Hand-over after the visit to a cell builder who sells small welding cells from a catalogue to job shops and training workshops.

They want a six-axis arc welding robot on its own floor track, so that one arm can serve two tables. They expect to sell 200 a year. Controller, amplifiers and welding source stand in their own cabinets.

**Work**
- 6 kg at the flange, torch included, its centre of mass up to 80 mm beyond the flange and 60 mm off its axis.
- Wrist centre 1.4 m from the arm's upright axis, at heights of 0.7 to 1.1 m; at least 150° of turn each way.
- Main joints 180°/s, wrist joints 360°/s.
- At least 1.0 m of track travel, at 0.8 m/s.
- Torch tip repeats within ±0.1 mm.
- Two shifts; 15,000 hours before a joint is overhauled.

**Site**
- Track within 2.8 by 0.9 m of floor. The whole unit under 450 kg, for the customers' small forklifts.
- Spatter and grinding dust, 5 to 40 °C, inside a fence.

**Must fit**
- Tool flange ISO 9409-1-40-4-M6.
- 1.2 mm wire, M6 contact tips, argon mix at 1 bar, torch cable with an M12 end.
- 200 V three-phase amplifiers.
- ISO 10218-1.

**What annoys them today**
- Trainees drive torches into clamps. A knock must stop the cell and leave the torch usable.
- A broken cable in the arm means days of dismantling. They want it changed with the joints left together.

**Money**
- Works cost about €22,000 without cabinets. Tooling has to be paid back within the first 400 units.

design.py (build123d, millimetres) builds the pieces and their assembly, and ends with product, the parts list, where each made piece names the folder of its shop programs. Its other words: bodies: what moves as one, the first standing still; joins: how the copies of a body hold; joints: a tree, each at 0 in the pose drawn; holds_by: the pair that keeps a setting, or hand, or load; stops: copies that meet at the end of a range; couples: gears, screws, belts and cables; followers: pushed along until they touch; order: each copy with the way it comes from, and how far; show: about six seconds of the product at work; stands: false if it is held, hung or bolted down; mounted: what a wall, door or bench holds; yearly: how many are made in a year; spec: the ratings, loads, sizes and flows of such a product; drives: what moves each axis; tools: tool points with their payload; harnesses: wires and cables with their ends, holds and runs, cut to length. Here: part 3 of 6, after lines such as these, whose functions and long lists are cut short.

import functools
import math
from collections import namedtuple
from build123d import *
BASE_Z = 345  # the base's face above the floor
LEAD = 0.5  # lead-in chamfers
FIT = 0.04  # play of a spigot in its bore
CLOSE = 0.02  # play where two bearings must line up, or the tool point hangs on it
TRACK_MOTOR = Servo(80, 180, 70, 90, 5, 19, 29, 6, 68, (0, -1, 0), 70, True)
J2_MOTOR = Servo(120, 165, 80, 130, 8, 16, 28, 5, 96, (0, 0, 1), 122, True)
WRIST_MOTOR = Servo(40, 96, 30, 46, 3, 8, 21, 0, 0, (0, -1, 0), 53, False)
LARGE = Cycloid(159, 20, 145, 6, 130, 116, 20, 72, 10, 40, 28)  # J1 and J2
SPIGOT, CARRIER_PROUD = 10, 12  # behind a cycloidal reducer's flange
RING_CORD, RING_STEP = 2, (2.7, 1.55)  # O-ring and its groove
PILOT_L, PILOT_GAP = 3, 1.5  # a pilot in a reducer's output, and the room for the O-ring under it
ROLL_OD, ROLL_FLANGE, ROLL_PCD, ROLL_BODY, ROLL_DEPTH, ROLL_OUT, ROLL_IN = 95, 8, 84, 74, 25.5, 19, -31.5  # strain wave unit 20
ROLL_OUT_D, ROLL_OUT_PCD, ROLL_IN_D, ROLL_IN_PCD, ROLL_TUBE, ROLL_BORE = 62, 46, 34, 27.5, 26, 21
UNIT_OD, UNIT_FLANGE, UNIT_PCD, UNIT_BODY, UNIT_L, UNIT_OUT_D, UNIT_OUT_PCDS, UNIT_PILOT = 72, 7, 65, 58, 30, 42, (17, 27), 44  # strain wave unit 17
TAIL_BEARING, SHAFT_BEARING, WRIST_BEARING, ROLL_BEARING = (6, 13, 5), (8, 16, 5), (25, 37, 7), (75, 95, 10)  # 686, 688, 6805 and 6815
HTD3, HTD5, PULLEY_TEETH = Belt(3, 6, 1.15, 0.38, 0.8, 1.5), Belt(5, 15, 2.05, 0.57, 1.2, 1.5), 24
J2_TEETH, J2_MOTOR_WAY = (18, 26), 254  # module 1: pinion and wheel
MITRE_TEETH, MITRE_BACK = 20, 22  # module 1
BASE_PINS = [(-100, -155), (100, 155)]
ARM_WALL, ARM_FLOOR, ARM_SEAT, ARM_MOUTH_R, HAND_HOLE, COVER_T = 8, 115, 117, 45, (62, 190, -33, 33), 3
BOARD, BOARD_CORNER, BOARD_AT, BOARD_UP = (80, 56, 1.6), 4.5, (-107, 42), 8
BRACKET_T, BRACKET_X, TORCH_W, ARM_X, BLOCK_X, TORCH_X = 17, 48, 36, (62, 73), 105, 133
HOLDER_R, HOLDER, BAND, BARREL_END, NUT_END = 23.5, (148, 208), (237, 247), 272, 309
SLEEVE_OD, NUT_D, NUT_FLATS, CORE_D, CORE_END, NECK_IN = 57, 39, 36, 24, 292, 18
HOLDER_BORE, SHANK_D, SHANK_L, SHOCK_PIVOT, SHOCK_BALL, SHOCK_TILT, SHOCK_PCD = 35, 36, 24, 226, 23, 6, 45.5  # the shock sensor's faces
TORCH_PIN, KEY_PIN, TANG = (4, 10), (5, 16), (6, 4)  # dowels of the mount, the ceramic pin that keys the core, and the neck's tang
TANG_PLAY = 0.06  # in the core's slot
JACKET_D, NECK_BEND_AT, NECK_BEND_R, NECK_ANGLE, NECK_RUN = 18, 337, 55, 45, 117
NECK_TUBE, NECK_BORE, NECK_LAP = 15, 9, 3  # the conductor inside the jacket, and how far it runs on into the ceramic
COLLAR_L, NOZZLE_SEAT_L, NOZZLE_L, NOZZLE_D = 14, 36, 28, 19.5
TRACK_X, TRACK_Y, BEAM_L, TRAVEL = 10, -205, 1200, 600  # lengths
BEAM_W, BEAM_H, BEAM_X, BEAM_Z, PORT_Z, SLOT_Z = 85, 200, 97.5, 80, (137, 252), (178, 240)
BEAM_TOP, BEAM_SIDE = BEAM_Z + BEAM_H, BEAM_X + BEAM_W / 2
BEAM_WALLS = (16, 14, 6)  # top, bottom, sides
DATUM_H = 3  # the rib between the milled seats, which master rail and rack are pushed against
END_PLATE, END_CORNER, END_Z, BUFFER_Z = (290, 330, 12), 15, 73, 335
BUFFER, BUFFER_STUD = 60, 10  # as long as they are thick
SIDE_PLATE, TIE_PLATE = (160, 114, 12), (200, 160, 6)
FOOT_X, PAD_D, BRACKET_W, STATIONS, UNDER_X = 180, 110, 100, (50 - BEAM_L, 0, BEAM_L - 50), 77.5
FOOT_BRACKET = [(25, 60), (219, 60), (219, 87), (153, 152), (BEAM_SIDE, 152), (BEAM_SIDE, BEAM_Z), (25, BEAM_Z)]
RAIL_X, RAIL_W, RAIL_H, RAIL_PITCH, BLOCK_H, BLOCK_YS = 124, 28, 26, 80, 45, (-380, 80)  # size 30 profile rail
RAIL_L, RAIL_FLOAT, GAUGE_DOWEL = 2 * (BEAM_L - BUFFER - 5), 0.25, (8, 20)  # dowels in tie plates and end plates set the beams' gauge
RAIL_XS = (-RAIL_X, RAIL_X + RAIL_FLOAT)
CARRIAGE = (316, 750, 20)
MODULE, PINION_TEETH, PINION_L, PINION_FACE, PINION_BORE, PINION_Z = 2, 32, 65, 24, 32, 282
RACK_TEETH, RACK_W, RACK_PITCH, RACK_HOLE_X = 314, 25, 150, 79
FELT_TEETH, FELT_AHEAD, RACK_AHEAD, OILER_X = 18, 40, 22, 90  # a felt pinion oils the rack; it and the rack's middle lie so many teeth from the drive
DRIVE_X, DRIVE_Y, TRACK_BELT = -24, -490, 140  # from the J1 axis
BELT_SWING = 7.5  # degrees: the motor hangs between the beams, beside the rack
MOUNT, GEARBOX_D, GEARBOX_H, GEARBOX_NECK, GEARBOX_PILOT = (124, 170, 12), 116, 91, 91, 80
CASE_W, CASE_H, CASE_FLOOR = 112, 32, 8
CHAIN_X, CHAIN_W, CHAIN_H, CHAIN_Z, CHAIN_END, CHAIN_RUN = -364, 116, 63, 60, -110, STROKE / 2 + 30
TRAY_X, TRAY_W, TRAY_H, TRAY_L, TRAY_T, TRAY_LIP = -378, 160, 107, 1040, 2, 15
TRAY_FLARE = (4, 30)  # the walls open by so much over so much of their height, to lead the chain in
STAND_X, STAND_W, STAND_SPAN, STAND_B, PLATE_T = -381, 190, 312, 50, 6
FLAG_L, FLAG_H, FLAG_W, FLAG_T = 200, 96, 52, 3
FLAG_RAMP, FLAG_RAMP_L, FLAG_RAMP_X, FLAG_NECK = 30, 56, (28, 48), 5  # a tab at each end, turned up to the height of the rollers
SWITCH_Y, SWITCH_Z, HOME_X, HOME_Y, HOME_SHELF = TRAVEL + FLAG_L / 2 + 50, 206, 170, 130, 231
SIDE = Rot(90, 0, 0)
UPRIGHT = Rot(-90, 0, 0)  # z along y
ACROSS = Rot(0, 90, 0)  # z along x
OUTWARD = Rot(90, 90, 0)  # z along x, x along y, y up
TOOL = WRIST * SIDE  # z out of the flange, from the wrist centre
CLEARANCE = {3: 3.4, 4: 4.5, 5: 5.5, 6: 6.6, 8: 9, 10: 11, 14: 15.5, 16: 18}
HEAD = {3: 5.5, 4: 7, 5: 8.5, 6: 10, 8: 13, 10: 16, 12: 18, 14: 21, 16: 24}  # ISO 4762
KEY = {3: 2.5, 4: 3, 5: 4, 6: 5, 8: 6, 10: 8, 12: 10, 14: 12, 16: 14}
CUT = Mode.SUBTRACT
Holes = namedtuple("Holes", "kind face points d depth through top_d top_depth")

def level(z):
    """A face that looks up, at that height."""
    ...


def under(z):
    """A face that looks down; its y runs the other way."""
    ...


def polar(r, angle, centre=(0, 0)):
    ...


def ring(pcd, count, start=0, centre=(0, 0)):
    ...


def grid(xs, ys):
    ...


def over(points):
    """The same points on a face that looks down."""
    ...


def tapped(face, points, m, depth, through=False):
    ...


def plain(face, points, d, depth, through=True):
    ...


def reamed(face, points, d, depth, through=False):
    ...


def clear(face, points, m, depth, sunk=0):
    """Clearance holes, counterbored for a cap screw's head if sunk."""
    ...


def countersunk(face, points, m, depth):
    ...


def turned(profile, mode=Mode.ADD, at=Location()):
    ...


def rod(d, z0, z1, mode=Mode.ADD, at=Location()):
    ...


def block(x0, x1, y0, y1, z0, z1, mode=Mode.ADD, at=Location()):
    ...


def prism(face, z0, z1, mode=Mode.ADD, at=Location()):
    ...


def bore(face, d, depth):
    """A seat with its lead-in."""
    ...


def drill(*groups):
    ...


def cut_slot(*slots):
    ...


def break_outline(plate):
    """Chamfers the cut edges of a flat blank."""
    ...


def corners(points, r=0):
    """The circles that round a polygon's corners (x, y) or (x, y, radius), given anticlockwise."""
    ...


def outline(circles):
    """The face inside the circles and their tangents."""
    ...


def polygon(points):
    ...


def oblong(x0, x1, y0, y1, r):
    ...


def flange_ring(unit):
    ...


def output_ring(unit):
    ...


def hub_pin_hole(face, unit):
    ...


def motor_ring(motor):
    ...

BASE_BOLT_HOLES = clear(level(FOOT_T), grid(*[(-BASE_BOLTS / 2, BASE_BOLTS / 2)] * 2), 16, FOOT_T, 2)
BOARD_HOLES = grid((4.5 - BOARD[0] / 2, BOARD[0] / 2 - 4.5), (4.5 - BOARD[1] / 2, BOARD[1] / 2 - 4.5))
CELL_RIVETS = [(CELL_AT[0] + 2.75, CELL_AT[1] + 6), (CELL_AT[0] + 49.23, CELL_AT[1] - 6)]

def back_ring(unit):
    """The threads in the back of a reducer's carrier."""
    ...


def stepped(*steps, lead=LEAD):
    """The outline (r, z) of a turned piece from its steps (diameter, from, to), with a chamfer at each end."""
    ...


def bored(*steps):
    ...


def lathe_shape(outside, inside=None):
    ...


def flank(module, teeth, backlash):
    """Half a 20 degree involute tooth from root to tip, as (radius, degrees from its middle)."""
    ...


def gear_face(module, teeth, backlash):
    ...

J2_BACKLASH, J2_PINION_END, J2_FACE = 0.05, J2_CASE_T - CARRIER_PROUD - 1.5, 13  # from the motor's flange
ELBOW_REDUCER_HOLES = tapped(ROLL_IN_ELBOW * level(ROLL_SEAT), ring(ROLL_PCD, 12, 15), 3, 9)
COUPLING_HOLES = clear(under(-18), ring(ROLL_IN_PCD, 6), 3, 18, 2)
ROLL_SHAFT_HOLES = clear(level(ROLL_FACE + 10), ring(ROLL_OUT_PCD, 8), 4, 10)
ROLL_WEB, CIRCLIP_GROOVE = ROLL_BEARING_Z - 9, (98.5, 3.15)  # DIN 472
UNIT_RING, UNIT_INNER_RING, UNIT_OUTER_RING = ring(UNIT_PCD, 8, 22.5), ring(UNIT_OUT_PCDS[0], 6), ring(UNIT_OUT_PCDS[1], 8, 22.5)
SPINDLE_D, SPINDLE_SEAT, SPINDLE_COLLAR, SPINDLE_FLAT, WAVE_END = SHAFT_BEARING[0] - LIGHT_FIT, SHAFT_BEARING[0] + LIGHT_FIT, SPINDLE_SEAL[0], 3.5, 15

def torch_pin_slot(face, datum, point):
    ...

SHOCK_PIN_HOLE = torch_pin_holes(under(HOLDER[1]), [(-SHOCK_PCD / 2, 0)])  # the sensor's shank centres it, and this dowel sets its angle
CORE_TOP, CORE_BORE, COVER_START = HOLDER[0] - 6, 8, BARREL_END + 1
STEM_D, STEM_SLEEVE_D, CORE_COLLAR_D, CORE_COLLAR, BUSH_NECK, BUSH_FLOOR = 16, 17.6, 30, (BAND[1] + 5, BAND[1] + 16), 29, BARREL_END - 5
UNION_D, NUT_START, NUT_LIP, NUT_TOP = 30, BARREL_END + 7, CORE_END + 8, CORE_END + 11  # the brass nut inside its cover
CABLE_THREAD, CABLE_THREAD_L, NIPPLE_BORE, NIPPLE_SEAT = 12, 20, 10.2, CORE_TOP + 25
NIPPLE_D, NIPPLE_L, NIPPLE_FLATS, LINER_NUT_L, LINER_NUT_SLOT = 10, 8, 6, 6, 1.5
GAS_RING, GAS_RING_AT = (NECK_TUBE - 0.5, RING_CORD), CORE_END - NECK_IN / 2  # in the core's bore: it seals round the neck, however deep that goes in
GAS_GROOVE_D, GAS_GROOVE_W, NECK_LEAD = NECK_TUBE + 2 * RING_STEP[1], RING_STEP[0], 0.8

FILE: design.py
CORE_SEAT = CORE_END - NECK_IN - 1.5
TORCH_BUSH = (stepped((SHANK_D - CLOSE, CORE_COLLAR[0] + 0.3, BUSH_FLOOR), (BUSH_NECK - 0.2, BUSH_FLOOR, NUT_START - 1)),  # its skirt runs on into the nut's cover
              bored((CORE_COLLAR_D, CORE_COLLAR[0] + 0.3, CORE_COLLAR[1]), (CORE_D + 0.5, CORE_COLLAR[1], NUT_START - 1)))
TORCH_CORE = (stepped((STEM_D, CORE_TOP, CORE_COLLAR[0]), (CORE_COLLAR_D - CLOSE, *CORE_COLLAR), (CORE_D, CORE_COLLAR[1], CORE_END)),  # M24 x 1.5 for the nut
              bored((CABLE_THREAD, CORE_TOP, CORE_TOP + CABLE_THREAD_L), (NIPPLE_BORE, CORE_TOP + CABLE_THREAD_L, NIPPLE_SEAT),  # M12 for the liner's nut and the torch cable
                    (CORE_BORE, NIPPLE_SEAT, CORE_SEAT), (NECK_TUBE + FIT, CORE_SEAT, CORE_END)))
LINER_NUT = stepped((CABLE_THREAD, -LINER_NUT_L, 0)), bored((CORE_BORE, -LINER_NUT_L, 0))
INSULATING_RING = stepped((SHANK_D - 0.1, BAND[1] + 2, CORE_COLLAR[0]), lead=0.3), bored((STEM_SLEEVE_D + 0.2, BAND[1] + 2, CORE_COLLAR[0]))
SLEEVE_TOP = BAND[1] + 0.2  # clear of the sensor's flange, so that the screws clamp the core's collar
LOWER_SLEEVE = stepped((SLEEVE_OD - 2, SLEEVE_TOP, BARREL_END)), bored((SHANK_D, SLEEVE_TOP, BUSH_FLOOR), (BUSH_NECK, BUSH_FLOOR, BARREL_END))
SLEEVE_HOLES = clear(level(BARREL_END), ring(SHOCK_PCD, 4, 45), 3, BARREL_END - SLEEVE_TOP, 5)
SLEEVE_PIN_SLOT = torch_pin_slot(under(SLEEVE_TOP), (0, 0), *SHOCK_PIN_HOLE.points)
KEY_AXIS, KEY_FOOT = level(sum(CORE_COLLAR) / 2) * ACROSS, 11
SLEEVE_KEY_HOLE = reamed(KEY_AXIS * level(SLEEVE_OD / 2 - 1), [(0, 0)], KEY_PIN[0], 10, True)
BUSH_KEY_HOLE = reamed(KEY_AXIS * level(SHANK_D / 2), [(0, 0)], KEY_PIN[0], 4, True)
CORE_KEY_HOLE = reamed(KEY_AXIS * level(CORE_COLLAR_D / 2), [(0, 0)], KEY_PIN[0], CORE_COLLAR_D / 2 - KEY_FOOT)
NUT_FLAT_L = 12
TORCH_NUT = stepped((UNION_D, NUT_START, NUT_TOP)), bored((CORE_D, NUT_START, CORE_END + 2.5), (CORE_D - 1.5, CORE_END + 2.5, NUT_LIP), (NECK_TUBE + 0.5, NUT_LIP, NUT_TOP))
NUT_COVER = stepped((NUT_D, COVER_START, NUT_END), lead=1), bored((UNION_D + 0.1, COVER_START, NUT_TOP), (JACKET_D + 0.3, NUT_TOP, NUT_END))
NECK_COLLAR = stepped((CORE_D - 2, CORE_END - TANG[1], NUT_LIP), lead=0.3), bored((NECK_TUBE + 0.1, CORE_END - TANG[1], NUT_LIP))


def turned_ring(shape, *holes):
    with BuildPart() as piece:
        lathe_shape(*shape)
        drill(*holes)
    return piece.part


def make_torch_bush():  # keeps the welding current off the arm
    return turned_ring(TORCH_BUSH, BUSH_KEY_HOLE)


def make_torch_core():
    with BuildPart() as core:
        lathe_shape(*TORCH_CORE)
        rod(GAS_GROOVE_D, -GAS_GROOVE_W / 2, GAS_GROOVE_W / 2, CUT, level(GAS_RING_AT))
        block(0, CORE_D, -TANG[0] / 2, TANG[0] / 2, CORE_END - TANG[1] - 0.5, CORE_END, CUT)  # for the neck's tang
        drill(CORE_KEY_HOLE)
    return core.part


def make_stem_sleeve():  # clear, and shrunk on
    return make_tube(STEM_D, STEM_SLEEVE_D, CORE_COLLAR[0] - CORE_TOP)


def make_liner_nut():  # holds the liner's nipple on its seat in the core; wire and gas pass through it
    with BuildPart() as nut:
        lathe_shape(*LINER_NUT)
        block(-CABLE_THREAD, CABLE_THREAD, -LINER_NUT_SLOT / 2, LINER_NUT_SLOT / 2, -LINER_NUT_L, LINER_NUT_SLOT - LINER_NUT_L, CUT)
    return nut.part


def make_insulating_ring():  # between the core's collar and the shock sensor
    return turned_ring(INSULATING_RING)


def make_lower_sleeve():  # clamps the core to the shock sensor
    with BuildPart() as sleeve:
        lathe_shape(*LOWER_SLEEVE)
        drill(SLEEVE_HOLES, SLEEVE_KEY_HOLE)
        cut_slot(SLEEVE_PIN_SLOT)
    return sleeve.part


def make_neck_collar():  # the nut clamps the neck by it; its tang lies in the plane of the bend, and fits one way only
    with BuildPart() as collar:
        lathe_shape(*NECK_COLLAR)
        for angle in (0, 180):
            block(-CORE_D, CORE_D, (TANG[0] - TANG_PLAY) / 2, CORE_D, CORE_END - TANG[1], CORE_END, CUT, Rot(0, 0, angle))
        block(-CORE_D, 0, -CORE_D, CORE_D, CORE_END - TANG[1], CORE_END, CUT)
    return collar.part


def make_torch_nut():
    return turned_ring(TORCH_NUT)


def make_nut_cover():
    with BuildPart() as cover:
        lathe_shape(*NUT_COVER)
        for angle in (0, 180):
            block(NUT_FLATS / 2, NUT_D, -NUT_D, NUT_D, COVER_START, COVER_START + NUT_FLAT_L, CUT, Rot(0, 0, angle))
    return cover.part


TORCH = TOOL * Pos(TORCH_X, 0)
NECK_TIP = Pos(-NECK_BEND_R, 0, NECK_BEND_AT) * Rot(0, -NECK_ANGLE, 0) * Pos(NECK_BEND_R, 0, NECK_RUN)
TIP = TORCH * NECK_TIP
TIP_SEAT, LINER_D, LINER_BORE, LINER_GUIDE, LINER_END = 46, 4.5, 1.6, (32, 36), 40  # the liner ends on the contact tip
NECK_THREAD, NECK_THREAD_L = 10, 12  # M10 x 1


def swan_neck(d, hole, start, beyond):
    with BuildPart() as neck:
        with BuildLine(Plane.XZ) as path:
            Line((0, start), (0, NECK_BEND_AT))
            bend = CenterArc((-NECK_BEND_R, NECK_BEND_AT), NECK_BEND_R, 0, NECK_ANGLE)
            PolarLine(bend @ 1, NECK_RUN + beyond, 90 + NECK_ANGLE)
        with BuildSketch(Plane.XY.offset(start)):
            Circle(d / 2)
            Circle(hole / 2, mode=CUT)
        sweep(path=path.line)
    return neck.part


def make_torch_neck():
    with BuildPart() as neck:
        add(swan_neck(NECK_TUBE, NECK_BORE, CORE_END - NECK_IN, NECK_LAP))
        chamfer([end.outer_wire().edge() for end in neck.faces().filter_by(GeomType.PLANE)], NECK_LEAD)  # leads it into the gas O-ring
        rod(NECK_THREAD, NECK_LAP - NECK_THREAD_L, NECK_LAP + 1, CUT, NECK_TIP)
    return neck.part


def make_neck_jacket():
    return swan_neck(JACKET_D, NECK_TUBE, NUT_TOP + 0.2, 0)


def make_liner():  # its nipple centres it in the core and leads the wire in; the gas passes the nipple's flats
    top = NIPPLE_SEAT - NIPPLE_L
    with BuildPart() as liner:
        lathe_shape(stepped((NIPPLE_D, top, NIPPLE_SEAT), lead=0.2), [(LINER_D / 2, top), (LINER_BORE / 2, top + 5), (LINER_BORE / 2, NIPPLE_SEAT)])
        block(-NIPPLE_FLATS / 2, NIPPLE_FLATS / 2, -NIPPLE_D, NIPPLE_D, top, NIPPLE_SEAT, Mode.INTERSECT)
        add(swan_neck(LINER_D, LINER_BORE, NIPPLE_SEAT, LINER_END))
    return liner.part


HOLDER_THREAD, HOLDER_NOSE, NOZZLE_THREAD, NOZZLE_RELIEF = 12, 10.5, 16, 14.7  # M12 x 1 and M16 x 1
HOLDER_START, HOLDER_RELIEF, HOLDER_SHOULDER, HOLDER_FLATS, HOLDER_THREAD_END, HOLDER_WAY = NECK_LAP - 10, 8.6, COLLAR_L - 3, 13, COLLAR_L + 10, 6
TIP_HOLDER = (stepped((NECK_THREAD, HOLDER_START, NECK_LAP - 2), (HOLDER_RELIEF, NECK_LAP - 2, NECK_LAP), (NECK_TUBE, NECK_LAP, HOLDER_SHOULDER), (HOLDER_NOSE, HOLDER_SHOULDER, HOLDER_SHOULDER + 2),
                      (HOLDER_THREAD, HOLDER_SHOULDER + 2, HOLDER_THREAD_END), (HOLDER_NOSE, HOLDER_THREAD_END, TIP_SEAT)),
              bored((HOLDER_WAY, HOLDER_START, LINER_GUIDE[0] - 0.4), (LINER_D + 0.1, *LINER_GUIDE), (5, LINER_GUIDE[1], TIP_SEAT - 8), (6, TIP_SEAT - 8, TIP_SEAT)))  # M6 for the contact tip
GAS_HOLES = plain(level(COLLAR_L + 15.5) * ACROSS * level(HOLDER_NOSE / 2), [(0, 0)], 3, HOLDER_NOSE)
SEAT_START, INSULATOR_END, NOZZLE_AT = COLLAR_L, COLLAR_L + 11, COLLAR_L + NOZZLE_SEAT_L
SEAT_END = NOZZLE_AT + 10

INSULATOR = stepped((NOZZLE_D, 0, SEAT_START), (NOZZLE_THREAD, SEAT_START, INSULATOR_END), lead=0.3), bored((NECK_TUBE + 0.2, 0, HOLDER_SHOULDER), (HOLDER_THREAD, HOLDER_SHOULDER, INSULATOR_END))
NOZZLE_SEAT = (stepped((NOZZLE_D, SEAT_START, NOZZLE_AT), (NOZZLE_RELIEF, NOZZLE_AT, NOZZLE_AT + 2), (NOZZLE_THREAD, NOZZLE_AT + 2, SEAT_END), lead=0.3),
               bored((NOZZLE_THREAD, SEAT_START, INSULATOR_END + 2), (NOZZLE_THREAD - 1, INSULATOR_END + 2, TIP_SEAT + 2), (12.5, TIP_SEAT + 2, SEAT_END)))
NOZZLE = stepped((NOZZLE_D, NOZZLE_AT, NOZZLE_AT + NOZZLE_L), lead=0.3), bored((NOZZLE_THREAD, NOZZLE_AT, SEAT_END + 2), (NOZZLE_THREAD - 1, SEAT_END + 2, NOZZLE_AT + NOZZLE_L))


def make_tip_holder():  # a wear part: it screws into the neck, and the current crosses their end faces
    with BuildPart() as holder:
        lathe_shape(*TIP_HOLDER)
        for angle in (0, 180):
            block(HOLDER_FLATS / 2, NECK_TUBE, -NECK_TUBE, NECK_TUBE, NECK_LAP, HOLDER_SHOULDER, CUT, Rot(0, 0, angle))
        drill(GAS_HOLES)
    return holder.part


def make_nozzle_insulator():  # ceramic; its skirt covers the tip holder's shoulder and the end of the neck
    return turned_ring(INSULATOR)


def make_nozzle_seat():  # carries the nozzle metal on metal, and sheds its heat
    return turned_ring(NOZZLE_SEAT)


def make_gas_nozzle():
    return turned_ring(NOZZLE)


def make_contact_tip():
    return turned_ring((stepped((6, LINER_END, TIP_SEAT), (8, TIP_SEAT, TIP_SEAT + 30)), bored((1.4, LINER_END, TIP_SEAT + 30))))


# ======== Track ========
TRACK = Pos(TRACK_X, TRACK_Y)
RACK_STEP, RACK_LINE = math.pi * MODULE, DRIVE_X - TRACK_X - MODULE * PINION_TEETH / 2
DATUM_RIB = (RACK_W - MODULE - RACK_LINE, RAIL_X - RAIL_W / 2)
BEAM_RAIL_HOLES = tapped(level(BEAM_TOP), grid([RAIL_X], [RAIL_PITCH * k for k in range(-7, 8)]), 8, BEAM_WALLS[0], True)
BEAM_RACK_HOLES = tapped(level(BEAM_TOP), grid([RACK_HOLE_X], [RACK_PITCH * (k + 0.5) for k in range(-4, 4)]), 6, BEAM_WALLS[0], True)
BEAM_UNDER_HOLES = tapped(under(BEAM_Z), grid([UNDER_X], [way * y for way in (-1, 1) for y in (60, BEAM_L / 2 - 0.75 * BRACKET_W, BEAM_L / 2 - BRACKET_W / 4)]), 10, BEAM_WALLS[1], True)
BEAM_EARTH_HOLE = tapped(OUTWARD * level(BEAM_SIDE), [(-370, 219)], 4, BEAM_WALLS[2], True)
BEAM_END_HOLES = [Holes("tap", face * level(BEAM_L / 2), grid([BEAM_X], [way * z for z in PORT_Z]), 14, 32, True, 0, 0) for face, way in ((SIDE, 1), (UPRIGHT, -1))]
BEAM_PIN_HOLES = [reamed(face * level(BEAM_L / 2), grid((68, RAIL_X), [way * (BEAM_TOP - BEAM_WALLS[0] / 2)]), 8, 13) for face, way in ((SIDE, 1), (UPRIGHT, -1))]  # level the seats at the splice
BEAM_GAUGE_HOLE = reamed(under(BEAM_Z), [(UNDER_X, 0)], GAUGE_DOWEL[0], BEAM_WALLS[1], True)


def beam_section(stock=0):
    top, bottom, side = BEAM_WALLS
    with BuildSketch() as voids:
        add(outline(oblong(BEAM_SIDE - BEAM_W + side, BEAM_SIDE - side, BEAM_Z + bottom, BEAM_TOP - top, 0)))
        with Locations(*grid([BEAM_X], PORT_Z)):
            Rectangle(22, 26, mode=CUT)
        with Locations((BEAM_X, PORT_Z[0]), (BEAM_X, sum(SLOT_Z) / 2)):
            Rectangle(BEAM_W, side, mode=CUT)
        with Locations(*grid([BEAM_SIDE], SLOT_Z)):
            Rectangle(42, 27, mode=CUT)
        fillet(voids.vertices(), 2)
    with BuildSketch() as section:
        inner, seat, (rib0, rib1) = BEAM_SIDE - BEAM_W, BEAM_TOP + stock, DATUM_RIB
        add(outline(corners([(inner, BEAM_Z, 1), (BEAM_SIDE, BEAM_Z, 1), (BEAM_SIDE, seat), (inner, seat)], stock)))
        add(outline(oblong(rib0 - stock, rib1 + stock, BEAM_TOP - 1, BEAM_TOP + DATUM_H, 0)))
        add(voids.sketch, mode=CUT)
        with Locations(*grid([BEAM_X], PORT_Z)):
            Circle(6, mode=CUT)
        with Locations(*grid([BEAM_SIDE - 10], SLOT_Z)):  # slots for M8 nuts
            RectangleRounded(12, 16.5, 1, mode=CUT)
            Rectangle(12, 8.5, align=(Align.MIN, Align.CENTER), mode=CUT)
    return section.face()


def make_track_beam():
    with BuildPart() as beam:
        prism(beam_section(), -BEAM_L / 2, BEAM_L / 2, at=SIDE)
        drill(BEAM_RAIL_HOLES, BEAM_RACK_HOLES, BEAM_UNDER_HOLES, BEAM_EARTH_HOLE, *BEAM_END_HOLES, *BEAM_PIN_HOLES, BEAM_GAUGE_HOLE)
    return beam.part


def flat_plate(size, corner, *holes):
    with BuildPart() as plate:
        with BuildSketch():
            RectangleRounded(size[0], size[1], corner)
        extrude(amount=size[2])
        drill(*holes)
    return plate.part


END_MIDDLE = END_Z + END_PLATE[1] / 2
END_HOLES = clear(level(END_PLATE[2]), grid((-BEAM_X, BEAM_X), [z - END_MIDDLE for z in PORT_Z]), 14, END_PLATE[2])
BUFFER_HOLES = tapped(level(END_PLATE[2]), grid((-BEAM_X, BEAM_X), [BUFFER_Z - END_MIDDLE]), BUFFER_STUD, END_PLATE[2], True)
END_GAUGE_HOLES = reamed(under(0), over(grid((-RAIL_X, RAIL_X), [BEAM_PIN_HOLES[0].points[1][1] - END_MIDDLE])), GAUGE_DOWEL[0], 8)
TIE_GAUGE_HOLES = reamed(level(TIE_PLATE[2]), grid((-UNDER_X, UNDER_X), [0]), GAUGE_DOWEL[0], TIE_PLATE[2], True)
SLOT_HALF = (SLOT_Z[1] - SLOT_Z[0]) / 2
SIDE_PLATE_HOLES = countersunk(level(SIDE_PLATE[2]), grid((-50, 50), (-SLOT_HALF, SLOT_HALF)), 8, SIDE_PLATE[2])
TIE_PLATE_HOLES = clear(level(TIE_PLATE[2]), grid((-UNDER_X, UNDER_X), (-60, 60)), 10, TIE_PLATE[2])


def make_end_plate():
    with BuildPart() as plate:
        add(flat_plate(END_PLATE, END_CORNER))
        break_outline(plate)
        drill(END_HOLES, BUFFER_HOLES, END_GAUGE_HOLES)
    return plate.part


def make_side_plate():  # splices two beams
    return flat_plate(SIDE_PLATE, 4, SIDE_PLATE_HOLES)


def make_tie_plate():
    return flat_plate(TIE_PLATE, 8, TIE_PLATE_HOLES, TIE_GAUGE_HOLES)


FOOT_Z, NUT_SEAT = FOOT_BRACKET[0][1], FOOT_BRACKET[2][1]
FOOT_THREAD = tapped(under(FOOT_Z), [(FOOT_X, 0)], 24, NUT_SEAT - FOOT_Z, True)
FOOT_HOLES = clear(under(FOOT_Z), grid([UNDER_X], (-BRACKET_W / 4, BRACKET_W / 4)), 10, BEAM_Z - FOOT_Z, 10.5)
NUT_POCKET_D = 56


def make_foot_bracket():
    with BuildPart() as bracket:
        prism(polygon(FOOT_BRACKET), -BRACKET_W / 2, BRACKET_W / 2, at=SIDE)
        rod(NUT_POCKET_D, NUT_SEAT, 160, CUT, Pos(FOOT_X, 0))
        drill(FOOT_THREAD, FOOT_HOLES)
    return bracket.part


RACK_Y, RACK_L, BACKLASH = DRIVE_Y - TRACK_Y + RACK_AHEAD * RACK_STEP, (RACK_TEETH + 1) * RACK_STEP, 0.08
RACK_HOLES = clear(level(RACK_W), grid([-RACK_HOLE_X], [RACK_PITCH * (k + 0.5) - RACK_Y for k in range(-8, 6)]), 6, RACK_W, 7)


def make_rack():
    tip, root, lean = RACK_LINE + MODULE, RACK_LINE - 1.25 * MODULE, math.tan(math.radians(20))
    half = lambda x: RACK_STEP / 4 + (x - RACK_LINE) * lean
    gaps = [(x, k * RACK_STEP + way * half(x)) for k in range(-RACK_TEETH // 2, RACK_TEETH // 2 + 1) for x, way in ((tip, -1), (root, -1), (root, 1), (tip, 1))]
    with BuildPart() as rack:
        prism(polygon([(tip - RACK_W, RACK_L / 2), (tip - RACK_W, -RACK_L / 2), (tip, -RACK_L / 2), *gaps, (tip, RACK_L / 2)]), 0, RACK_W)
        drill(RACK_HOLES)
    return rack.part


PINION = stepped((MODULE * (PINION_TEETH + 2), 0, PINION_FACE), (52, PINION_FACE, PINION_L)), bored((PINION_BORE, 0, PINION_L))
PINION_KEY = (10, PINION_BORE / 2 + 3.3)  # DIN 6885
RETAINER = stepped((38, -5, 0)), bored((11, -5, 0))


def make_track_pinion():
    with BuildPart() as pinion:
        prism(gear_face(MODULE, PINION_TEETH, BACKLASH), 0, PINION_FACE)
        rod(56, PINION_FACE, PINION_L)
        turned([*PINION[0], *PINION[1][::-1]], Mode.INTERSECT)
        block(0, PINION_KEY[1], -PINION_KEY[0] / 2, PINION_KEY[0] / 2, 0, PINION_L, CUT)
    return pinion.part


def make_retaining_plate():
    return turned_ring(RETAINER)


DRIVE = Pos(DRIVE_X, DRIVE_Y)
MOUNT_SCREWS, BRACKET_SCREWS = grid((-45, 45), (-72, 72)), grid((-130, -92), (-272, -198))
STRIP, STRIP_AT = (16, 110, 20), DRIVE * Pos(MOUNT[0] / 2 + 17, 0)
BLOCKS = grid([TRACK_X + x for x in RAIL_XS], BLOCK_YS)
TRACK_MOTOR_AT = polar(TRACK_BELT, 90 - BELT_SWING)
FELT_AT = (TRACK_X + RACK_LINE + MODULE * FELT_TEETH / 2, DRIVE_Y + FELT_AHEAD * RACK_STEP)
OILER_AT = (OILER_X, FELT_AT[1])
BLOCK_THREADS = Holes("tap", level(BLOCK_H), grid((-20, 20), (-20, 20)), 8, 10, True, 0, 0)
CARRIAGE_BLOCK_HOLES = clear(level(0), [(x + u, y + v) for x, y in BLOCKS for u, v in BLOCK_THREADS.points], 8, CARRIAGE[2], 8.5)
CARRIAGE_HOLES = [tapped(level(0), BASE_BOLT_HOLES.points, 16, CARRIAGE[2], True), reamed(level(0), BASE_PINS, 10, 13), tapped(DRIVE, MOUNT_SCREWS, 8, CARRIAGE[2], True),
                  tapped(STRIP_AT, grid([0], (-42, 42)), 8, CARRIAGE[2], True), tapped(level(0), BRACKET_SCREWS, 8, CARRIAGE[2], True), tapped(level(0), [FELT_AT, OILER_AT], 10, CARRIAGE[2], True)]
GUARD_SCREWS = [polar(67, angle) for angle in (-90, 0, 90)]
CARRIAGE_GUARD_HOLES = tapped(DRIVE * under(-CARRIAGE[2]), GUARD_SCREWS, 4, 9)
FLAG_AT = TRACK * Pos(CARRIAGE[0] / 2, 0, -CARRIAGE[2] / 2) * OUTWARD
CARRIAGE_FLAG_HOLES = tapped(FLAG_AT, grid((-70, 70), [0]), 6, 12)


def carriage_face():
    with BuildSketch() as plan:
        with Locations(TRACK):
            RectangleRounded(CARRIAGE[0], CARRIAGE[1], 12)
        Circle(12, mode=CUT)  # under the J1 grease plug
        with Locations(DRIVE):
            Circle(61, mode=CUT)
            with Locations(TRACK_MOTOR_AT):
                RectangleRounded(TRACK_MOTOR.frame + 10, TRACK_MOTOR.frame + 10, 10, mode=CUT)
    return plan.face()


def make_carriage_plate():
    with BuildPart() as plate:
        prism(carriage_face(), -CARRIAGE[2], 0)
        break_outline(plate)
        drill(CARRIAGE_BLOCK_HOLES, *CARRIAGE_HOLES, CARRIAGE_FLAG_HOLES, CARRIAGE_GUARD_HOLES)
    return plate.part


GUARD_R, GUARD_WALL, GUARD_GAP, GUARD_TOP, GUARD_FLOOR = 38, 3, 3, BASE_Z - CARRIAGE[2], PINION_Z - 19
GUARD_HOLES = clear(under(GUARD_TOP - GUARD_WALL), GUARD_SCREWS, 4, GUARD_WALL)


def make_pinion_guard():  # hangs under the carriage and keeps fingers out of the mesh
    with BuildPart() as guard:
        rod(2 * (GUARD_R + GUARD_WALL), GUARD_FLOOR - GUARD_WALL, GUARD_TOP)
        prism(outline([*[(x, y, 8) for x, y in GUARD_SCREWS], (0, 0, 50)]), GUARD_TOP - GUARD_WALL, GUARD_TOP)
        rod(2 * GUARD_R, GUARD_FLOOR, GUARD_TOP, CUT)
        block(-60, TRACK_X + BEAM_W - BEAM_SIDE - DRIVE_X + GUARD_GAP, -60, 60, 0, BEAM_TOP + GUARD_GAP, CUT)  # clear of the beam
        block(-60, MODULE * (1 - PINION_TEETH / 2) + GUARD_GAP, -60, 60, 0, BEAM_TOP + RACK_W + 6 + GUARD_GAP, CUT)  # and of the rack and its screws
        drill(GUARD_HOLES)
    return guard.part


GEARBOX_FOOT = Holes("tap", under(0), ring(100, 4, 45), 10, 16, True, 0, 0)
GEARBOX_TOP = Holes("tap", level(GEARBOX_H), ring(78, 4, 45 - BELT_SWING), 6, 12, True, 0, 0)  # ordered square to the belt, which runs between the screws' heads
MOUNT_HOLES = clear(under(0), GEARBOX_FOOT.points, 10, MOUNT[2])


def make_reducer_plate():  # slides to set the mesh
    with BuildPart() as plate:
        with BuildSketch():
            RectangleRounded(MOUNT[0], MOUNT[1], 6)
            Circle(GEARBOX_PILOT / 2 + 0.2, mode=CUT)
            with Locations(*MOUNT_SCREWS):
                SlotCenterToCenter(4, CLEARANCE[8], mode=CUT)
        extrude(amount=MOUNT[2])
        drill(MOUNT_HOLES)
    return plate.part


STRIP_HOLES = [clear(level(STRIP[2]), CARRIAGE_HOLES[3].points, 8, STRIP[2]), tapped(OUTWARD * level(STRIP[0] / 2), grid((-22, 22), [7]), 6, STRIP[0], True)]


def make_jacking_strip():
    with BuildPart() as strip:
        Box(*STRIP, align=(Align.CENTER, Align.CENTER, Align.MIN))
        drill(*STRIP_HOLES)
    return strip.part


def case_outline():
    h, c = CASE_W / 2, 8
    return corners([(c - h, -h), (h - c, -h), (h, c - h), (h, TRACK_BELT + h - c), (h - c, TRACK_BELT + h), (c - h, TRACK_BELT + h), (-h, TRACK_BELT + h - c), (-h, c - h)])


CASE_POCKET = oblong(-44, 44, -44, TRACK_BELT + 44, 12)
LID_HOLES = countersunk(level(COVER_T), grid((-50, 50), (-40, TRACK_BELT / 2, TRACK_BELT + 40)), 3, COVER_T)
CASE_HOLES = [tapped(level(CASE_H), LID_HOLES.points, 3, 9), tapped(Pos(*TRACK_MOTOR_AT) * under(0), motor_ring(TRACK_MOTOR), TRACK_MOTOR.screw, 10)]
CASE_PILOT_L, CASE_SHAFT_HOLE = 3, 48


def case_slots():
    """The case slides on the gearbox to tension the belt."""
    return [[(x, y - 2, r), (x, y + 2, r)] for x, y, r in [(0, 0, 20.05), *[(*p, CLEARANCE[6] / 2) for p in GEARBOX_TOP.points]]]


def make_belt_case():
    with BuildPart() as case:
        prism(outline(case_outline()), 0, CASE_H)
        prism(outline(CASE_POCKET), CASE_FLOOR, CASE_H, CUT)
        bore(Pos(*TRACK_MOTOR_AT) * under(0), TRACK_MOTOR.pilot + FIT, CASE_PILOT_L)
        rod(CASE_SHAFT_HOLE, 0, CASE_FLOOR, CUT, Pos(*TRACK_MOTOR_AT))
        for slot in case_slots():
            prism(outline(slot), 0, CASE_FLOOR, CUT)
        drill(*CASE_HOLES)
    return case.part


def make_belt_case_lid():
    with BuildPart() as lid:
        prism(outline(case_outline()), 0, COVER_T)
        drill(LID_HOLES)
    return lid.part


Folded = namedtuple("Folded", "line thickness length")  # the middle of the sheet, seen along y; bends have one thickness of inner radius


def folded_sheet(sheet, *holes):
    with BuildPart() as piece:
        with BuildSketch(Plane.XZ):
            with BuildLine():
                path = FilletPolyline(*sheet.line, radius=1.5 * sheet.thickness)
            trace(path.edges(), line_width=sheet.thickness)
        extrude(amount=sheet.length / 2, both=True)
        drill(*holes)
    return piece.part


def hat(span, width, low, high):
    return [(-span / 2, low), (-width / 2, low), (-width / 2, high), (width / 2, high), (width / 2, low), (span / 2, low)]


STAND_H, TRAY_Y = CHAIN_Z - TRAY_T, CHAIN_END + TRAY_L / 2 - 130
STAND_YS = [CHAIN_END - 28 + 430 * k for k in range(3)]
CHAIN_SCREWS, RELIEF_AT = grid((CHAIN_X - 45, CHAIN_X + 45), [CHAIN_END - 14]), (CHAIN_X, CHAIN_END - 42)
RELIEF_SCREWS = grid((CHAIN_X - 25, CHAIN_X + 25), [RELIEF_AT[1]])
TRAY_WALL = [((TRAY_W - TRAY_T) / 2 + out, z) for out, z in ((0, TRAY_T / 2), (0, TRAY_H - TRAY_FLARE[1]), (TRAY_FLARE[0], TRAY_H - TRAY_T / 2), (TRAY_LIP + TRAY_T / 2, TRAY_H - TRAY_T / 2))]
TRAY = Folded([(-x, z) for x, z in TRAY_WALL[::-1]] + TRAY_WALL, TRAY_T, TRAY_L)
STAND = Folded(hat(STAND_SPAN, STAND_W - PLATE_T, PLATE_T / 2, STAND_H - PLATE_T / 2), PLATE_T, STAND_B)
TRAY_SCREWS = [(CHAIN_X - CHAIN_W / 2 - 14, y + v) for y in STAND_YS for v in (-14, 14)]
TRAY_HOLES = clear(Pos(-TRAY_X, -TRAY_Y, TRAY_T), TRAY_SCREWS + CHAIN_SCREWS + RELIEF_SCREWS, 6, TRAY_T)
STAND_THREADS = tapped(Pos(-STAND_X, -STAND_YS[0], STAND_H), TRAY_SCREWS[:2] + CHAIN_SCREWS + RELIEF_SCREWS, 6, PLATE_T, True)
TRAY_EARTH = (CHAIN_X + 48, RELIEF_AT[1])
TRAY_EARTH_HOLE, STAND_EARTH_THREAD = clear(TRAY_HOLES.face, [TRAY_EARTH], 4, TRAY_T), tapped(STAND_THREADS.face, [TRAY_EARTH], 4, PLATE_T, True)
ANCHOR_HOLES = clear(level(PLATE_T), grid((20 - STAND_SPAN / 2, STAND_SPAN / 2 - 20), [0]), 10, PLATE_T)


def make_chain_tray():
    return folded_sheet(TRAY, TRAY_HOLES, TRAY_EARTH_HOLE)


def make_tray_stand():
    return folded_sheet(STAND, STAND_THREADS, STAND_EARTH_THREAD, ANCHOR_HOLES)


CHAIN_BRACKET = corners([(-471, -288), (-330, -384), (-180, -384), (-180, -288), (-76, -288), (-76, -182), (-262, -182), (-262, -50), (-471, -50)], 10)
BRACKET_TIES = grid([-215], (-253, -345))  # for the arm's cables and the track motor's
CHAIN_BRACKET_HOLES = clear(level(PLATE_T), BRACKET_SCREWS, 8, PLATE_T)
CHAIN_BRACKET_THREADS = tapped(level(PLATE_T), CHAIN_SCREWS + RELIEF_SCREWS + [(x, y + v) for x, y in BRACKET_TIES for v in (-25, 25)], 6, PLATE_T, True)


def make_chain_bracket():
    with BuildPart() as plate:
        prism(outline(CHAIN_BRACKET), 0, PLATE_T)
        break_outline(plate)
        drill(CHAIN_BRACKET_HOLES, CHAIN_BRACKET_THREADS)
    return plate.part


FLAG = Folded([(FLAG_T / 2, 8), (FLAG_T / 2, 8 - FLAG_H + FLAG_T / 2), (FLAG_W, 8 - FLAG_H + FLAG_T / 2)], FLAG_T, FLAG_L - 2 * FLAG_NECK)
FLAG_HOLES = clear(OUTWARD * level(FLAG_T), CARRIAGE_FLAG_HOLES.points, 6, FLAG_T)
HOME_BRACKET = Folded([(FLAG_T / 2, SLOT_Z[0] - 12), (FLAG_T / 2, HOME_SHELF - FLAG_T / 2), (45, HOME_SHELF - FLAG_T / 2)], FLAG_T, 80)
HOME_HOLES = [clear(OUTWARD * level(FLAG_T), grid((-25, 25), [SLOT_Z[0]]), 8, FLAG_T), plain(level(HOME_SHELF), [(HOME_X - BEAM_SIDE, 0)], 18.5, FLAG_T), tapped(OUTWARD * level(FLAG_T), [(0, SLOT_Z[0])], 4, FLAG_T, True)]


def make_switch_flag():
    knee = (FLAG_L / 2, FLAG.line[2][1])
    side = [knee, polar(FLAG_RAMP_L, FLAG_RAMP, knee)]
    ramps = folded_sheet(Folded([(-y, z) for y, z in side[::-1]] + side, FLAG_T, FLAG_RAMP_X[1] - FLAG_RAMP_X[0]))
    with BuildPart() as flag:
        add([folded_sheet(FLAG, FLAG_HOLES), Pos(sum(FLAG_RAMP_X) / 2, 0) * Rot(0, 0, 90) * ramps])
    return flag.part


def make_sensor_bracket():
    return folded_sheet(HOME_BRACKET, *HOME_HOLES)


SWITCH_PLATE = (200, 84, PLATE_T)
SWITCH_DROP = SWITCH_Z - sum(SLOT_Z) / 2
SWITCH_PLATE_HOLES = clear(level(PLATE_T), [(-60, -SLOT_HALF), (60, SLOT_HALF)], 8, PLATE_T)
SWITCH_PLATE_THREADS = [tapped(Pos(0, SWITCH_DROP, PLATE_T), [(-25, -15), (25, 15)], 5, PLATE_T, True), tapped(level(PLATE_T), grid((-90, 90), [SWITCH_DROP]), 4, PLATE_T, True)]


def make_switch_plate():
    return flat_plate(SWITCH_PLATE, 5, SWITCH_PLATE_HOLES, *SWITCH_PLATE_THREADS)


def make_encoder_board():
    return flat_plate(BOARD, BOARD_CORNER, plain(level(BOARD[2]), BOARD_HOLES, 3.2, BOARD[2]), plain(level(BOARD[2]), CELL_RIVETS, 2.64, BOARD[2]))


# ======== Bought units, drawn from outside ========
def socket_of(head_z, key, depth):
    prism(polygon(ring(key / math.cos(math.radians(30)), 6)), head_z - depth, head_z, CUT)


@functools.cache
def make_screw(standard, m, length):
    r, tip = m / 2, min(0.12 * m, 0.6)
    shank = [(0, -length), (r - tip, -length), (r, tip - length)]
    with BuildPart() as screw:
        if standard == "ISO4762":
            h = HEAD[m] / 2
            turned([*shank, (r, 0), (h, 0), (h, 0.9 * m), (h - 0.09 * m, m), (0, m)])
            socket_of(m, KEY[m], 0.55 * m)
        elif standard == "ISO7380":
            h = {3: 5.7, 4: 7.6, 6: 10.5, 8: 14}[m] / 2
            turned([*shank, (r, 0), (h, 0), (h, 0.08 * m), (0.9 * h, 0.22 * m), (0.7 * h, 0.4 * m), (0.4 * h, 0.55 * m), (0, 0.55 * m)])
            socket_of(0.55 * m, {3: 2, 4: 2.5, 6: 4, 8: 5}[m], 0.33 * m)
        elif standard == "ISO10642":
            turned([*shank, (r, -0.62 * m), (1.12 * m, 0), (0, 0)])
            socket_of(0, {3: 2, 4: 2.5, 8: 5, 10: 6}[m], 0.44 * m)
        else:
            turned([*shank, (r, 0), (0, 0)])
            socket_of(0, m / 2, min(0.49 * m, length / 2))
    return screw.part


def make_port_plug(stop):
    with BuildPart() as plug:
        lathe_shape(stepped((stop.ports.m, -stop.ports.plug, 0), lead=1))
        socket_of(0, {24: 12, 36: 19}[stop.ports.m], stop.ports.plug / 2)
    return plug.part


def make_dowel(d, length):
    with BuildPart() as pin:
        lathe_shape(stepped((d, 0, length), lead=0.6))
    return pin.part


def make_nut(m, flats, height):
    corner = flats / math.sqrt(3)
    with BuildPart() as nut:
        prism(polygon(ring(2 * corner, 6)), 0, height)
        bevel = 0.8 * (corner - flats / 2)
        turned([(m / 2, 0), (flats / 2 - 0.01, 0), (corner + 0.01, bevel), (corner + 0.01, height - bevel), (flats / 2 - 0.01, height), (m / 2, height)], Mode.INTERSECT)
    return nut.part


def make_tube(inner, outer, height):
    with BuildPart() as tube:
        turned([(inner / 2, 0), (outer / 2, 0), (outer / 2, height), (inner / 2, height)])
    return tube.part


def raceway(size, play):
    r, w = size[0] / 2 + 0.16 * (size[1] - size[0]) + play, size[2]
    low, high = 0.35 * w + play, 0.65 * w - play
    return [(r, 0), (r, low), (r - 0.08 * w, low), (r - 0.08 * w, high), (r, high), (r, w)]


def make_inner_ring(size):
    return turned_ring((raceway(size, 0), [(size[0] / 2, z) for z in (0, size[2])]))


def make_outer_ring(size):
    return turned_ring((stepped((size[1], 0, size[2]), lead=0.3), raceway(size, 0.05)))


def make_circlip():
    r = CIRCLIP_GROOVE[0] / 2
    with BuildPart() as clip:
        with BuildSketch():
            Circle(r)
            with Locations((-1, 0)):
                Circle(r - 7, mode=CUT)
            with Locations((-r, 0)):
                Rectangle(20, 16, mode=CUT)
            with Locations(*[polar(r - 3.5, 180 + way * 14) for way in (-1, 1)]):
                Circle(1.5, mode=CUT)
        extrude(amount=-3)
    return clip.part


def make_shaft_seal(shaft, od, width):
    r, R = shaft / 2, od / 2
    with BuildPart() as seal:
        turned([(r + 0.6, 0), (R, 0), (R, width), (R - 1, width), (R - 1, 1), (r + 1.8, 1), (r + 1.8, 0.8 * width), (r + 0.5, 0.8 * width), (r, 0.6 * width)])
    return seal.part


def make_o_ring(inner, cord=RING_CORD):
    with BuildPart() as seal:
        Torus((inner + cord) / 2, cord / 2)
    return seal.part


def motor_flange(motor):
    return round(motor.frame / 10) + 1


def motor_holes(motor):
    return clear(under(-motor_flange(motor)), motor_ring(motor), motor.screw, motor_flange(motor))


def motor_sockets(motor):
    """Power and brake, then encoder: the plug, the middle of its socket, and the socket's width and height"""
    if motor.sealed:
        kinds = [("M17 6", 19, 22), ("M12 6", 15, 16)]
    else:
        kinds = [("Mini-Fit 2x3", 17, 12), ("Nano-Fit 2x3", 17, 12)] if motor.frame > 60 else [("Micro-Fit 2x3", 13, 8), ("JST PA 6", 16, 8)]
    gap = 3.5 if motor.sealed else 1
    return [(plug, Vector(way * (w / 2 + gap), -(motor.frame + t) / 2, -motor.sockets), w, t) for way, (plug, w, t) in zip((-1, 1), kinds)]


def make_motor_case(motor):
    h, body = motor.frame / 2, motor.length - (30 if motor.cap else 0)
    with BuildPart() as case:
        with BuildSketch():
            RectangleRounded(motor.frame, motor.frame, motor.frame / 11)
        extrude(amount=-body)
        with BuildSketch(Plane.XY.offset(-motor_flange(motor))):  # the corners are cut back for the screws
            with PolarLocations(motor.pcd / 2 + h / 2, 4, 45):
                SlotCenterToCenter(h, HEAD[motor.screw] + 0.06 * motor.frame)
        extrude(amount=-body, mode=CUT)
        for share in (0.45, 0.8):  # the joints of stator, brake and end bell
            with BuildSketch(Plane.XY.offset(-share * body)):
                Rectangle(motor.frame + 2, motor.frame + 2)
                Rectangle(motor.frame - 1.2, motor.frame - 1.2, mode=CUT)
            extrude(amount=1, mode=CUT)
        if motor.cap:
            lathe_shape(stepped((motor.cap, -motor.length, 5 - body), lead=4))
        if motor is J2_MOTOR:  # the lid of its terminal room
            block(h - 1, h + 4, -33, 33, -0.75 * body, -0.5 * body)
        rod(motor.pilot, 0, 2.5)
        for _, middle, w, t in motor_sockets(motor):
            with Locations(middle):
                Box(w, t, t)
            mouth = Plane(middle, x_dir=(1, 0, 0), z_dir=motor.mouth).location
            if motor.sealed:
                rod(w - 2, t / 2 - 10, t / 2, CUT, mouth)
                rod(w - 6, t / 2 - 10, t / 2 - 1, at=mouth)  # the insert
            else:
                block(1.3 - w / 2, w / 2 - 1.3, 1 - t / 2, t / 2 - 1, 0, t / 2, CUT, mouth)
        rod(motor.shaft + 0.1, -0.8 * body - 0.3, 3, CUT)
        rod(h + 0.6, -0.45 * body - 0.3, -0.15 * body + 0.3, CUT)
        drill(motor_holes(motor))
    return case.part


def shaft_thread(motor):
    return Holes("tap", level(motor.reach), [(0, 0)], 5, 14, True, 0, 0)


def make_motor_rotor(motor):
    r, body = motor.shaft / 2, motor.length - (30 if motor.cap else 0)
    with BuildPart() as rotor:
        lathe_shape(stepped((motor.shaft, -0.8 * body, motor.reach)))
        rod(motor.frame / 2, -0.45 * body, -0.15 * body)
        if motor.key:
            block(0, r + 0.4 * motor.key, -motor.key / 2, motor.key / 2, 8, motor.reach - 1)
        else:
            block(r - 0.5, r + 1, -r, r, 6 if motor is WRIST_MOTOR else 14, motor.reach, CUT)
        if motor.cap:
            drill(shaft_thread(motor))
    return rotor.part


def make_cycloid_case(unit):
    with BuildPart() as case:
        lathe_shape(stepped((unit.body, -unit.flange - SPIGOT, -unit.flange), (unit.od, -unit.flange, 0), (unit.body, 0, unit.out - 4)))
        rod(unit.carrier + 0.4, -60, 60, CUT)
        rod(unit.carrier + 6.4, -unit.flange - 0.2, 0.2, CUT)
        drill(clear(level(0), flange_ring(unit), unit.screw, unit.flange))
    return case.part


def carrier_threads(unit):
    """The ring of threads in each of its faces."""
    return [Holes("tap", level(unit.out), output_ring(unit), unit.out_screw, 20, True, 0, 0), Holes("tap", under(-unit.flange - CARRIER_PROUD), back_ring(unit), unit.out_screw, 19, True, 0, 0)]


def make_cycloid_carrier(unit):
    with BuildPart() as carrier:
        back, recess = -unit.flange - CARRIER_PROUD, unit.out - PILOT_L - PILOT_GAP
        lathe_shape(stepped((unit.carrier, back, -unit.flange), (unit.carrier + 6, -unit.flange, 0), (unit.carrier, 0, unit.out)), bored((unit.gear + 1, back, recess), (unit.pilot, recess, unit.out)))
        rod(unit.gear + 7, 1.9, 8.1, CUT)
        drill(*carrier_threads(unit), hub_pin_hole(level(unit.out), unit))
    return carrier.part


GEAR_WEB = 8  # between the motor's shaft and the head of the input gear's screw


def make_input_gear(unit, motor, length):
    """The reducer's own sun gear, on the motor's shaft."""
    with BuildPart() as gear:
        lathe_shape(stepped((unit.gear, 4, length - 12)))
        prism(gear_face(unit.gear / 18, 15, 0.05), length - 12, length)
        rod(motor.shaft, 0, motor.reach, CUT)
        block(motor.shaft / 2 - 0.5, motor.shaft / 2 + 1, -4, 4, 16, motor.reach)
        drill(clear(level(length), [(0, 0)], 5, length - motor.reach, length - motor.reach - GEAR_WEB))
    return gear.part


def make_centre_gear():
    back = -LARGE.flange - CARRIER_PROUD
    with BuildPart() as gear:
        rod(LARGE.gear + 0.8, back, 10)
        rod(LARGE.gear + 6.8, 2, 8)
        rod(18, back - 2, back)
        prism(gear_face(1, J2_TEETH[1], J2_BACKLASH), back - 1 - J2_FACE, back - 2)
    return gear.part


ROLL_FLANGE_HOLES = plain(level(ROLL_FLANGE), ELBOW_REDUCER_HOLES.points, 3.5, ROLL_FLANGE)
ROLL_OUT_THREADS = Holes("tap", level(ROLL_OUT), ROLL_SHAFT_HOLES.points, 4, 7, True, 0, 0)
ROLL_IN_THREADS = Holes("tap", under(ROLL_IN), COUPLING_HOLES.points, 3, 5, True, 0, 0)


def make_roll_reducer_case():
    with BuildPart() as case:
        lathe_shape(stepped((ROLL_BODY, -ROLL_DEPTH, 0), (ROLL_OD, 0, ROLL_FLANGE), (ROLL_BODY, ROLL_FLANGE, ROLL_OUT - 1)), bored((ROLL_TUBE + 0.9, -ROLL_DEPTH, 2), (ROLL_OUT_D + 0.9, 2, ROLL_OUT - 1)))
        rod(48.4, -18.1, -9.9, CUT)
        drill(ROLL_FLANGE_HOLES)
    return case.part


def make_roll_reducer_output():
    with BuildPart() as output:
        lathe_shape(stepped((ROLL_OUT_D, 2.3, ROLL_OUT)), bored((ROLL_TUBE + 0.9, 2.3, ROLL_OUT - 1), (ROLL_TUBE + 5, ROLL_OUT - 1, ROLL_OUT)))
        drill(ROLL_OUT_THREADS)
    return output.part


def make_roll_reducer_input():
    with BuildPart() as shaft:
        lathe_shape(stepped((ROLL_IN_D, ROLL_IN, -ROLL_DEPTH - 0.4), (ROLL_TUBE, -ROLL_DEPTH - 0.4, ROLL_OUT + 1)), bored((ROLL_BORE, ROLL_IN, ROLL_OUT + 1)))
        turned([(ROLL_BORE / 2, -18), (24, -18), (24, -10), (ROLL_BORE / 2, -10)])  # the wave generator
        drill(ROLL_IN_THREADS)
    return shaft.part

UNIT_THREADS = Holes("tap", level(UNIT_L), UNIT_INNER_RING + UNIT_OUTER_RING, 4, 8, True, 0, 0)


def make_wrist_reducer_case():
    with BuildPart() as case:
        lathe_shape(stepped((UNIT_OD, 0, UNIT_FLANGE), (UNIT_BODY, UNIT_FLANGE, UNIT_L - 3)), bored((UNIT_PILOT, 0, 2.2), (UNIT_OUT_D + 0.4, 2.2, UNIT_L - 3)))
        turned([(0, 17.7), (UNIT_OUT_D / 2, 17.7), (UNIT_OUT_D / 2 + 3.3, 21), (UNIT_OUT_D / 2, 24.3), (0, 24.3)], CUT)  # the crossed rollers' race
        drill(clear(level(UNIT_FLANGE), UNIT_RING, 3, UNIT_FLANGE))
    return case.part


def make_wrist_reducer_output(hollow=False):
    r = UNIT_OUT_D / 2
    with BuildPart() as cup:
        turned([(r - 0.6, 3), (r, 3), (r, 18), (r + 3, 21), (r, 24), (r, UNIT_L - LEAD), (r - LEAD, UNIT_L), (0, UNIT_L), (0, 16), (r - 0.6, 16)])
        if hollow:
            rod(SHAFT_BEARING[0] + 1, 0, UNIT_L, CUT)
        drill(UNIT_THREADS)
    return cup.part


def make_wave_generator():
    with BuildPart() as plug:
        lathe_shape(stepped((13, 2, 3.5), (UNIT_OUT_D - 1.6, 3.5, 9.5), (15, 9.5, WAVE_END)), bored((SHAFT_BEARING[0], 2, WAVE_END)))
        block(SPINDLE_FLAT, 5, -3, 3, 3.5, 9.5)
        drill(WAVE_SET)
    return plug.part


def pulley_radius(belt):
    return PULLEY_TEETH * belt.pitch / (2 * math.pi)


def belt_middle(belt):
    return 2 + belt.flange + (belt.width + 1) / 2


def set_thread(z, r, shaft, m=3, side=ACROSS):
    return Holes("tap", level(z) * side * level(r), [(0, 0)], m, r - shaft / 2 + 0.5, True, 0, 0)


PULLEY_SET, MITRE_SET, WAVE_SET = set_thread(belt_middle(HTD3), pulley_radius(HTD3), 8), set_thread(17, 7.5, 8), set_thread(12, 7.5, 8)
TRACK_PULLEY_SET = set_thread(belt_middle(HTD5), pulley_radius(HTD5), TRACK_MOTOR.shaft, 4, UPRIGHT)


def make_pulley(belt, shaft, key=0, flanges=2):
    """A motor's pulley has no outer flange: the belt is hooked over the driven pulley, and slid onto this one."""
    r, top = pulley_radius(belt) - belt.land, 2 * belt_middle(belt) - 2
    teeth = [polar(r - deep * (belt.tooth + 0.15), (k + share) * 360 / PULLEY_TEETH) for k in range(PULLEY_TEETH) for share, deep in ((0.14, 0), (0.3, 1), (0.7, 1), (0.86, 0))]
    with BuildPart() as pulley:
        prism(polygon(teeth), 2 + belt.flange, top - belt.flange)
        rod(shaft + 2.4, 0, 2)
        for z in (2, top - belt.flange)[:flanges]:
            rod(2 * r + 1.2 * belt.pitch, z, z + belt.flange)
        rod(shaft, 0, top, CUT)
        if key:
            block(0, shaft / 2 + 0.47 * key, -key / 2, key / 2, 0, top, CUT)
        drill(TRACK_PULLEY_SET if key else PULLEY_SET)
    return pulley.part


def make_belt(belt, centres):
    r = pulley_radius(belt)

    def point(s, h):
        """s along the loop from the top of the first pulley, h outside the pitch line."""
        lap, s = divmod(s, centres + math.pi * r)
        x, y = (s, r + h) if s < centres else polar(r + h, 90 - math.degrees((s - centres) / r), (centres, 0))
        return (centres - x, -y) if lap else (x, y)

    count = round(2 * centres / belt.pitch) + PULLEY_TEETH
    teeth = [point((k + share) * belt.pitch, -belt.land - deep * belt.tooth) for k in range(count) for share, deep in ((0.17, 0), (0.33, 1), (0.67, 1), (0.83, 0))]
    with BuildPart() as band:
        prism(Face(outline([(0, 0, r + belt.back), (centres, 0, r + belt.back)]).outer_wire(), [Wire.make_polygon(teeth)]), -belt.width / 2, belt.width / 2)
    return band.part


def make_mitre_gear():
    """Module 1, with its cone's apex at the origin."""
    r, s = MITRE_TEETH / 2, math.sqrt(0.5)
    virtual, gap = MITRE_TEETH / s, []
    for radius, half in flank(1, virtual, 0.1):
        across, along = radius * s, 2 * r - radius * s  # on the back cone
        gap.append(polar(across / along, (180 / virtual - half) / s))
    gap.append((1.1 * gap[-1][0], 1.1 * gap[-1][1]))
    wedge = Solid.make_loft([Wire.make_polygon([(x * z, y * z, z) for x, y in gap + over(gap[::-1])]) for z in (5, 13)], True)
    with BuildPart() as gear:
        turned([(4, 8), (6, 8), (0.7 * (r + s), 0.7 * (r - s)), (r + s, r - s), (7.5, 12.5), (7.5, MITRE_BACK - 1), (5.2, MITRE_BACK - 1), (5.2, MITRE_BACK), (4, MITRE_BACK)])
        with PolarLocations(0, MITRE_TEETH):
            add(wedge, mode=CUT)
        drill(MITRE_SET)
    return gear.part


def rail_section(play=0):
    half = [(RAIL_W / 2 + play, -play), (RAIL_W / 2 + play, 11.7), (10.25 + play, 15), (10.25 + play, 17.7), (RAIL_W / 2 + play, 20.8), (RAIL_W / 2 + play, 24.7 + play), (12.7 + play, RAIL_H + play)]
    return polygon(half + [(-x, z) for x, z in half[::-1]])


RAIL_HOLES = clear(level(RAIL_H), [(0, y + way * BEAM_L / 2) for way in (-1, 1) for _, y in BEAM_RAIL_HOLES.points][1:-1], 8, RAIL_H, 12)


def make_rail():
    with BuildPart() as rail:
        prism(rail_section(), -RAIL_L / 2, RAIL_L / 2, at=SIDE)
        drill(RAIL_HOLES)
    return rail.part


def make_rail_block():
    with BuildPart() as carriage:
        block(-30, 30, -35, 35, 6, BLOCK_H)
        block(-29, 29, -48.7, 48.7, 6, BLOCK_H - 2)
        block(-28, 28, -50.2, 50.2, 6, BLOCK_H - 3)  # steel scrapers, which push spatter off the rail ahead of the seals
        prism(rail_section(0.15), -51, 51, CUT, SIDE)
        drill(BLOCK_THREADS)
    return carriage.part


GEARBOX_Z = BASE_Z + MOUNT[2]
OUTPUT_THREAD = Holes("tap", under(PINION_Z + 1 - GEARBOX_Z), [(0, 0)], 10, 24, True, 0, 0)


def make_gearbox_case():
    neck = GEARBOX_H - 14
    with BuildPart() as case:
        lathe_shape(stepped((GEARBOX_PILOT, -4, 0), (GEARBOX_D, 0, 52), (GEARBOX_D - 2, 52, 54), (GEARBOX_D, 54, neck), (GEARBOX_NECK, neck, GEARBOX_H), (40, GEARBOX_H, GEARBOX_H + 3)),
                    bored((40.1, -4, 20), (90.4, 20, 50.4), (TRACK_MOTOR.shaft + 0.1, 50.4, GEARBOX_H + 3)))
        for x, y in ring(104, 6):
            rod(10, neck, neck + 6, at=Pos(x, y))
        drill(GEARBOX_FOOT, GEARBOX_TOP)
    return case.part


def make_gearbox_output():
    end, shoulder = PINION_Z + 1 - GEARBOX_Z, PINION_Z + PINION_L - GEARBOX_Z
    with BuildPart() as shaft:
        lathe_shape(stepped((PINION_BORE, end, shoulder), (40, shoulder, 20.2), (90, 20.2, 50.2)))
        block(0, PINION_KEY[1] - 0.3, -PINION_KEY[0] / 2, PINION_KEY[0] / 2, end + 4, shoulder - 6)
        drill(OUTPUT_THREAD)
    return shaft.part


def make_gearbox_input():
    with BuildPart() as shaft:
        lathe_shape(stepped((TRACK_MOTOR.shaft, 50.6, GEARBOX_H + TRACK_MOTOR.reach)))
        block(0, TRACK_MOTOR.shaft / 2 + 0.4 * TRACK_MOTOR.key, -TRACK_MOTOR.key / 2, TRACK_MOTOR.key / 2, GEARBOX_H + 8, GEARBOX_H + TRACK_MOTOR.reach - 1)
    return shaft.part


STUD_TOP, ANCHOR_Y = NUT_SEAT + 18, 75
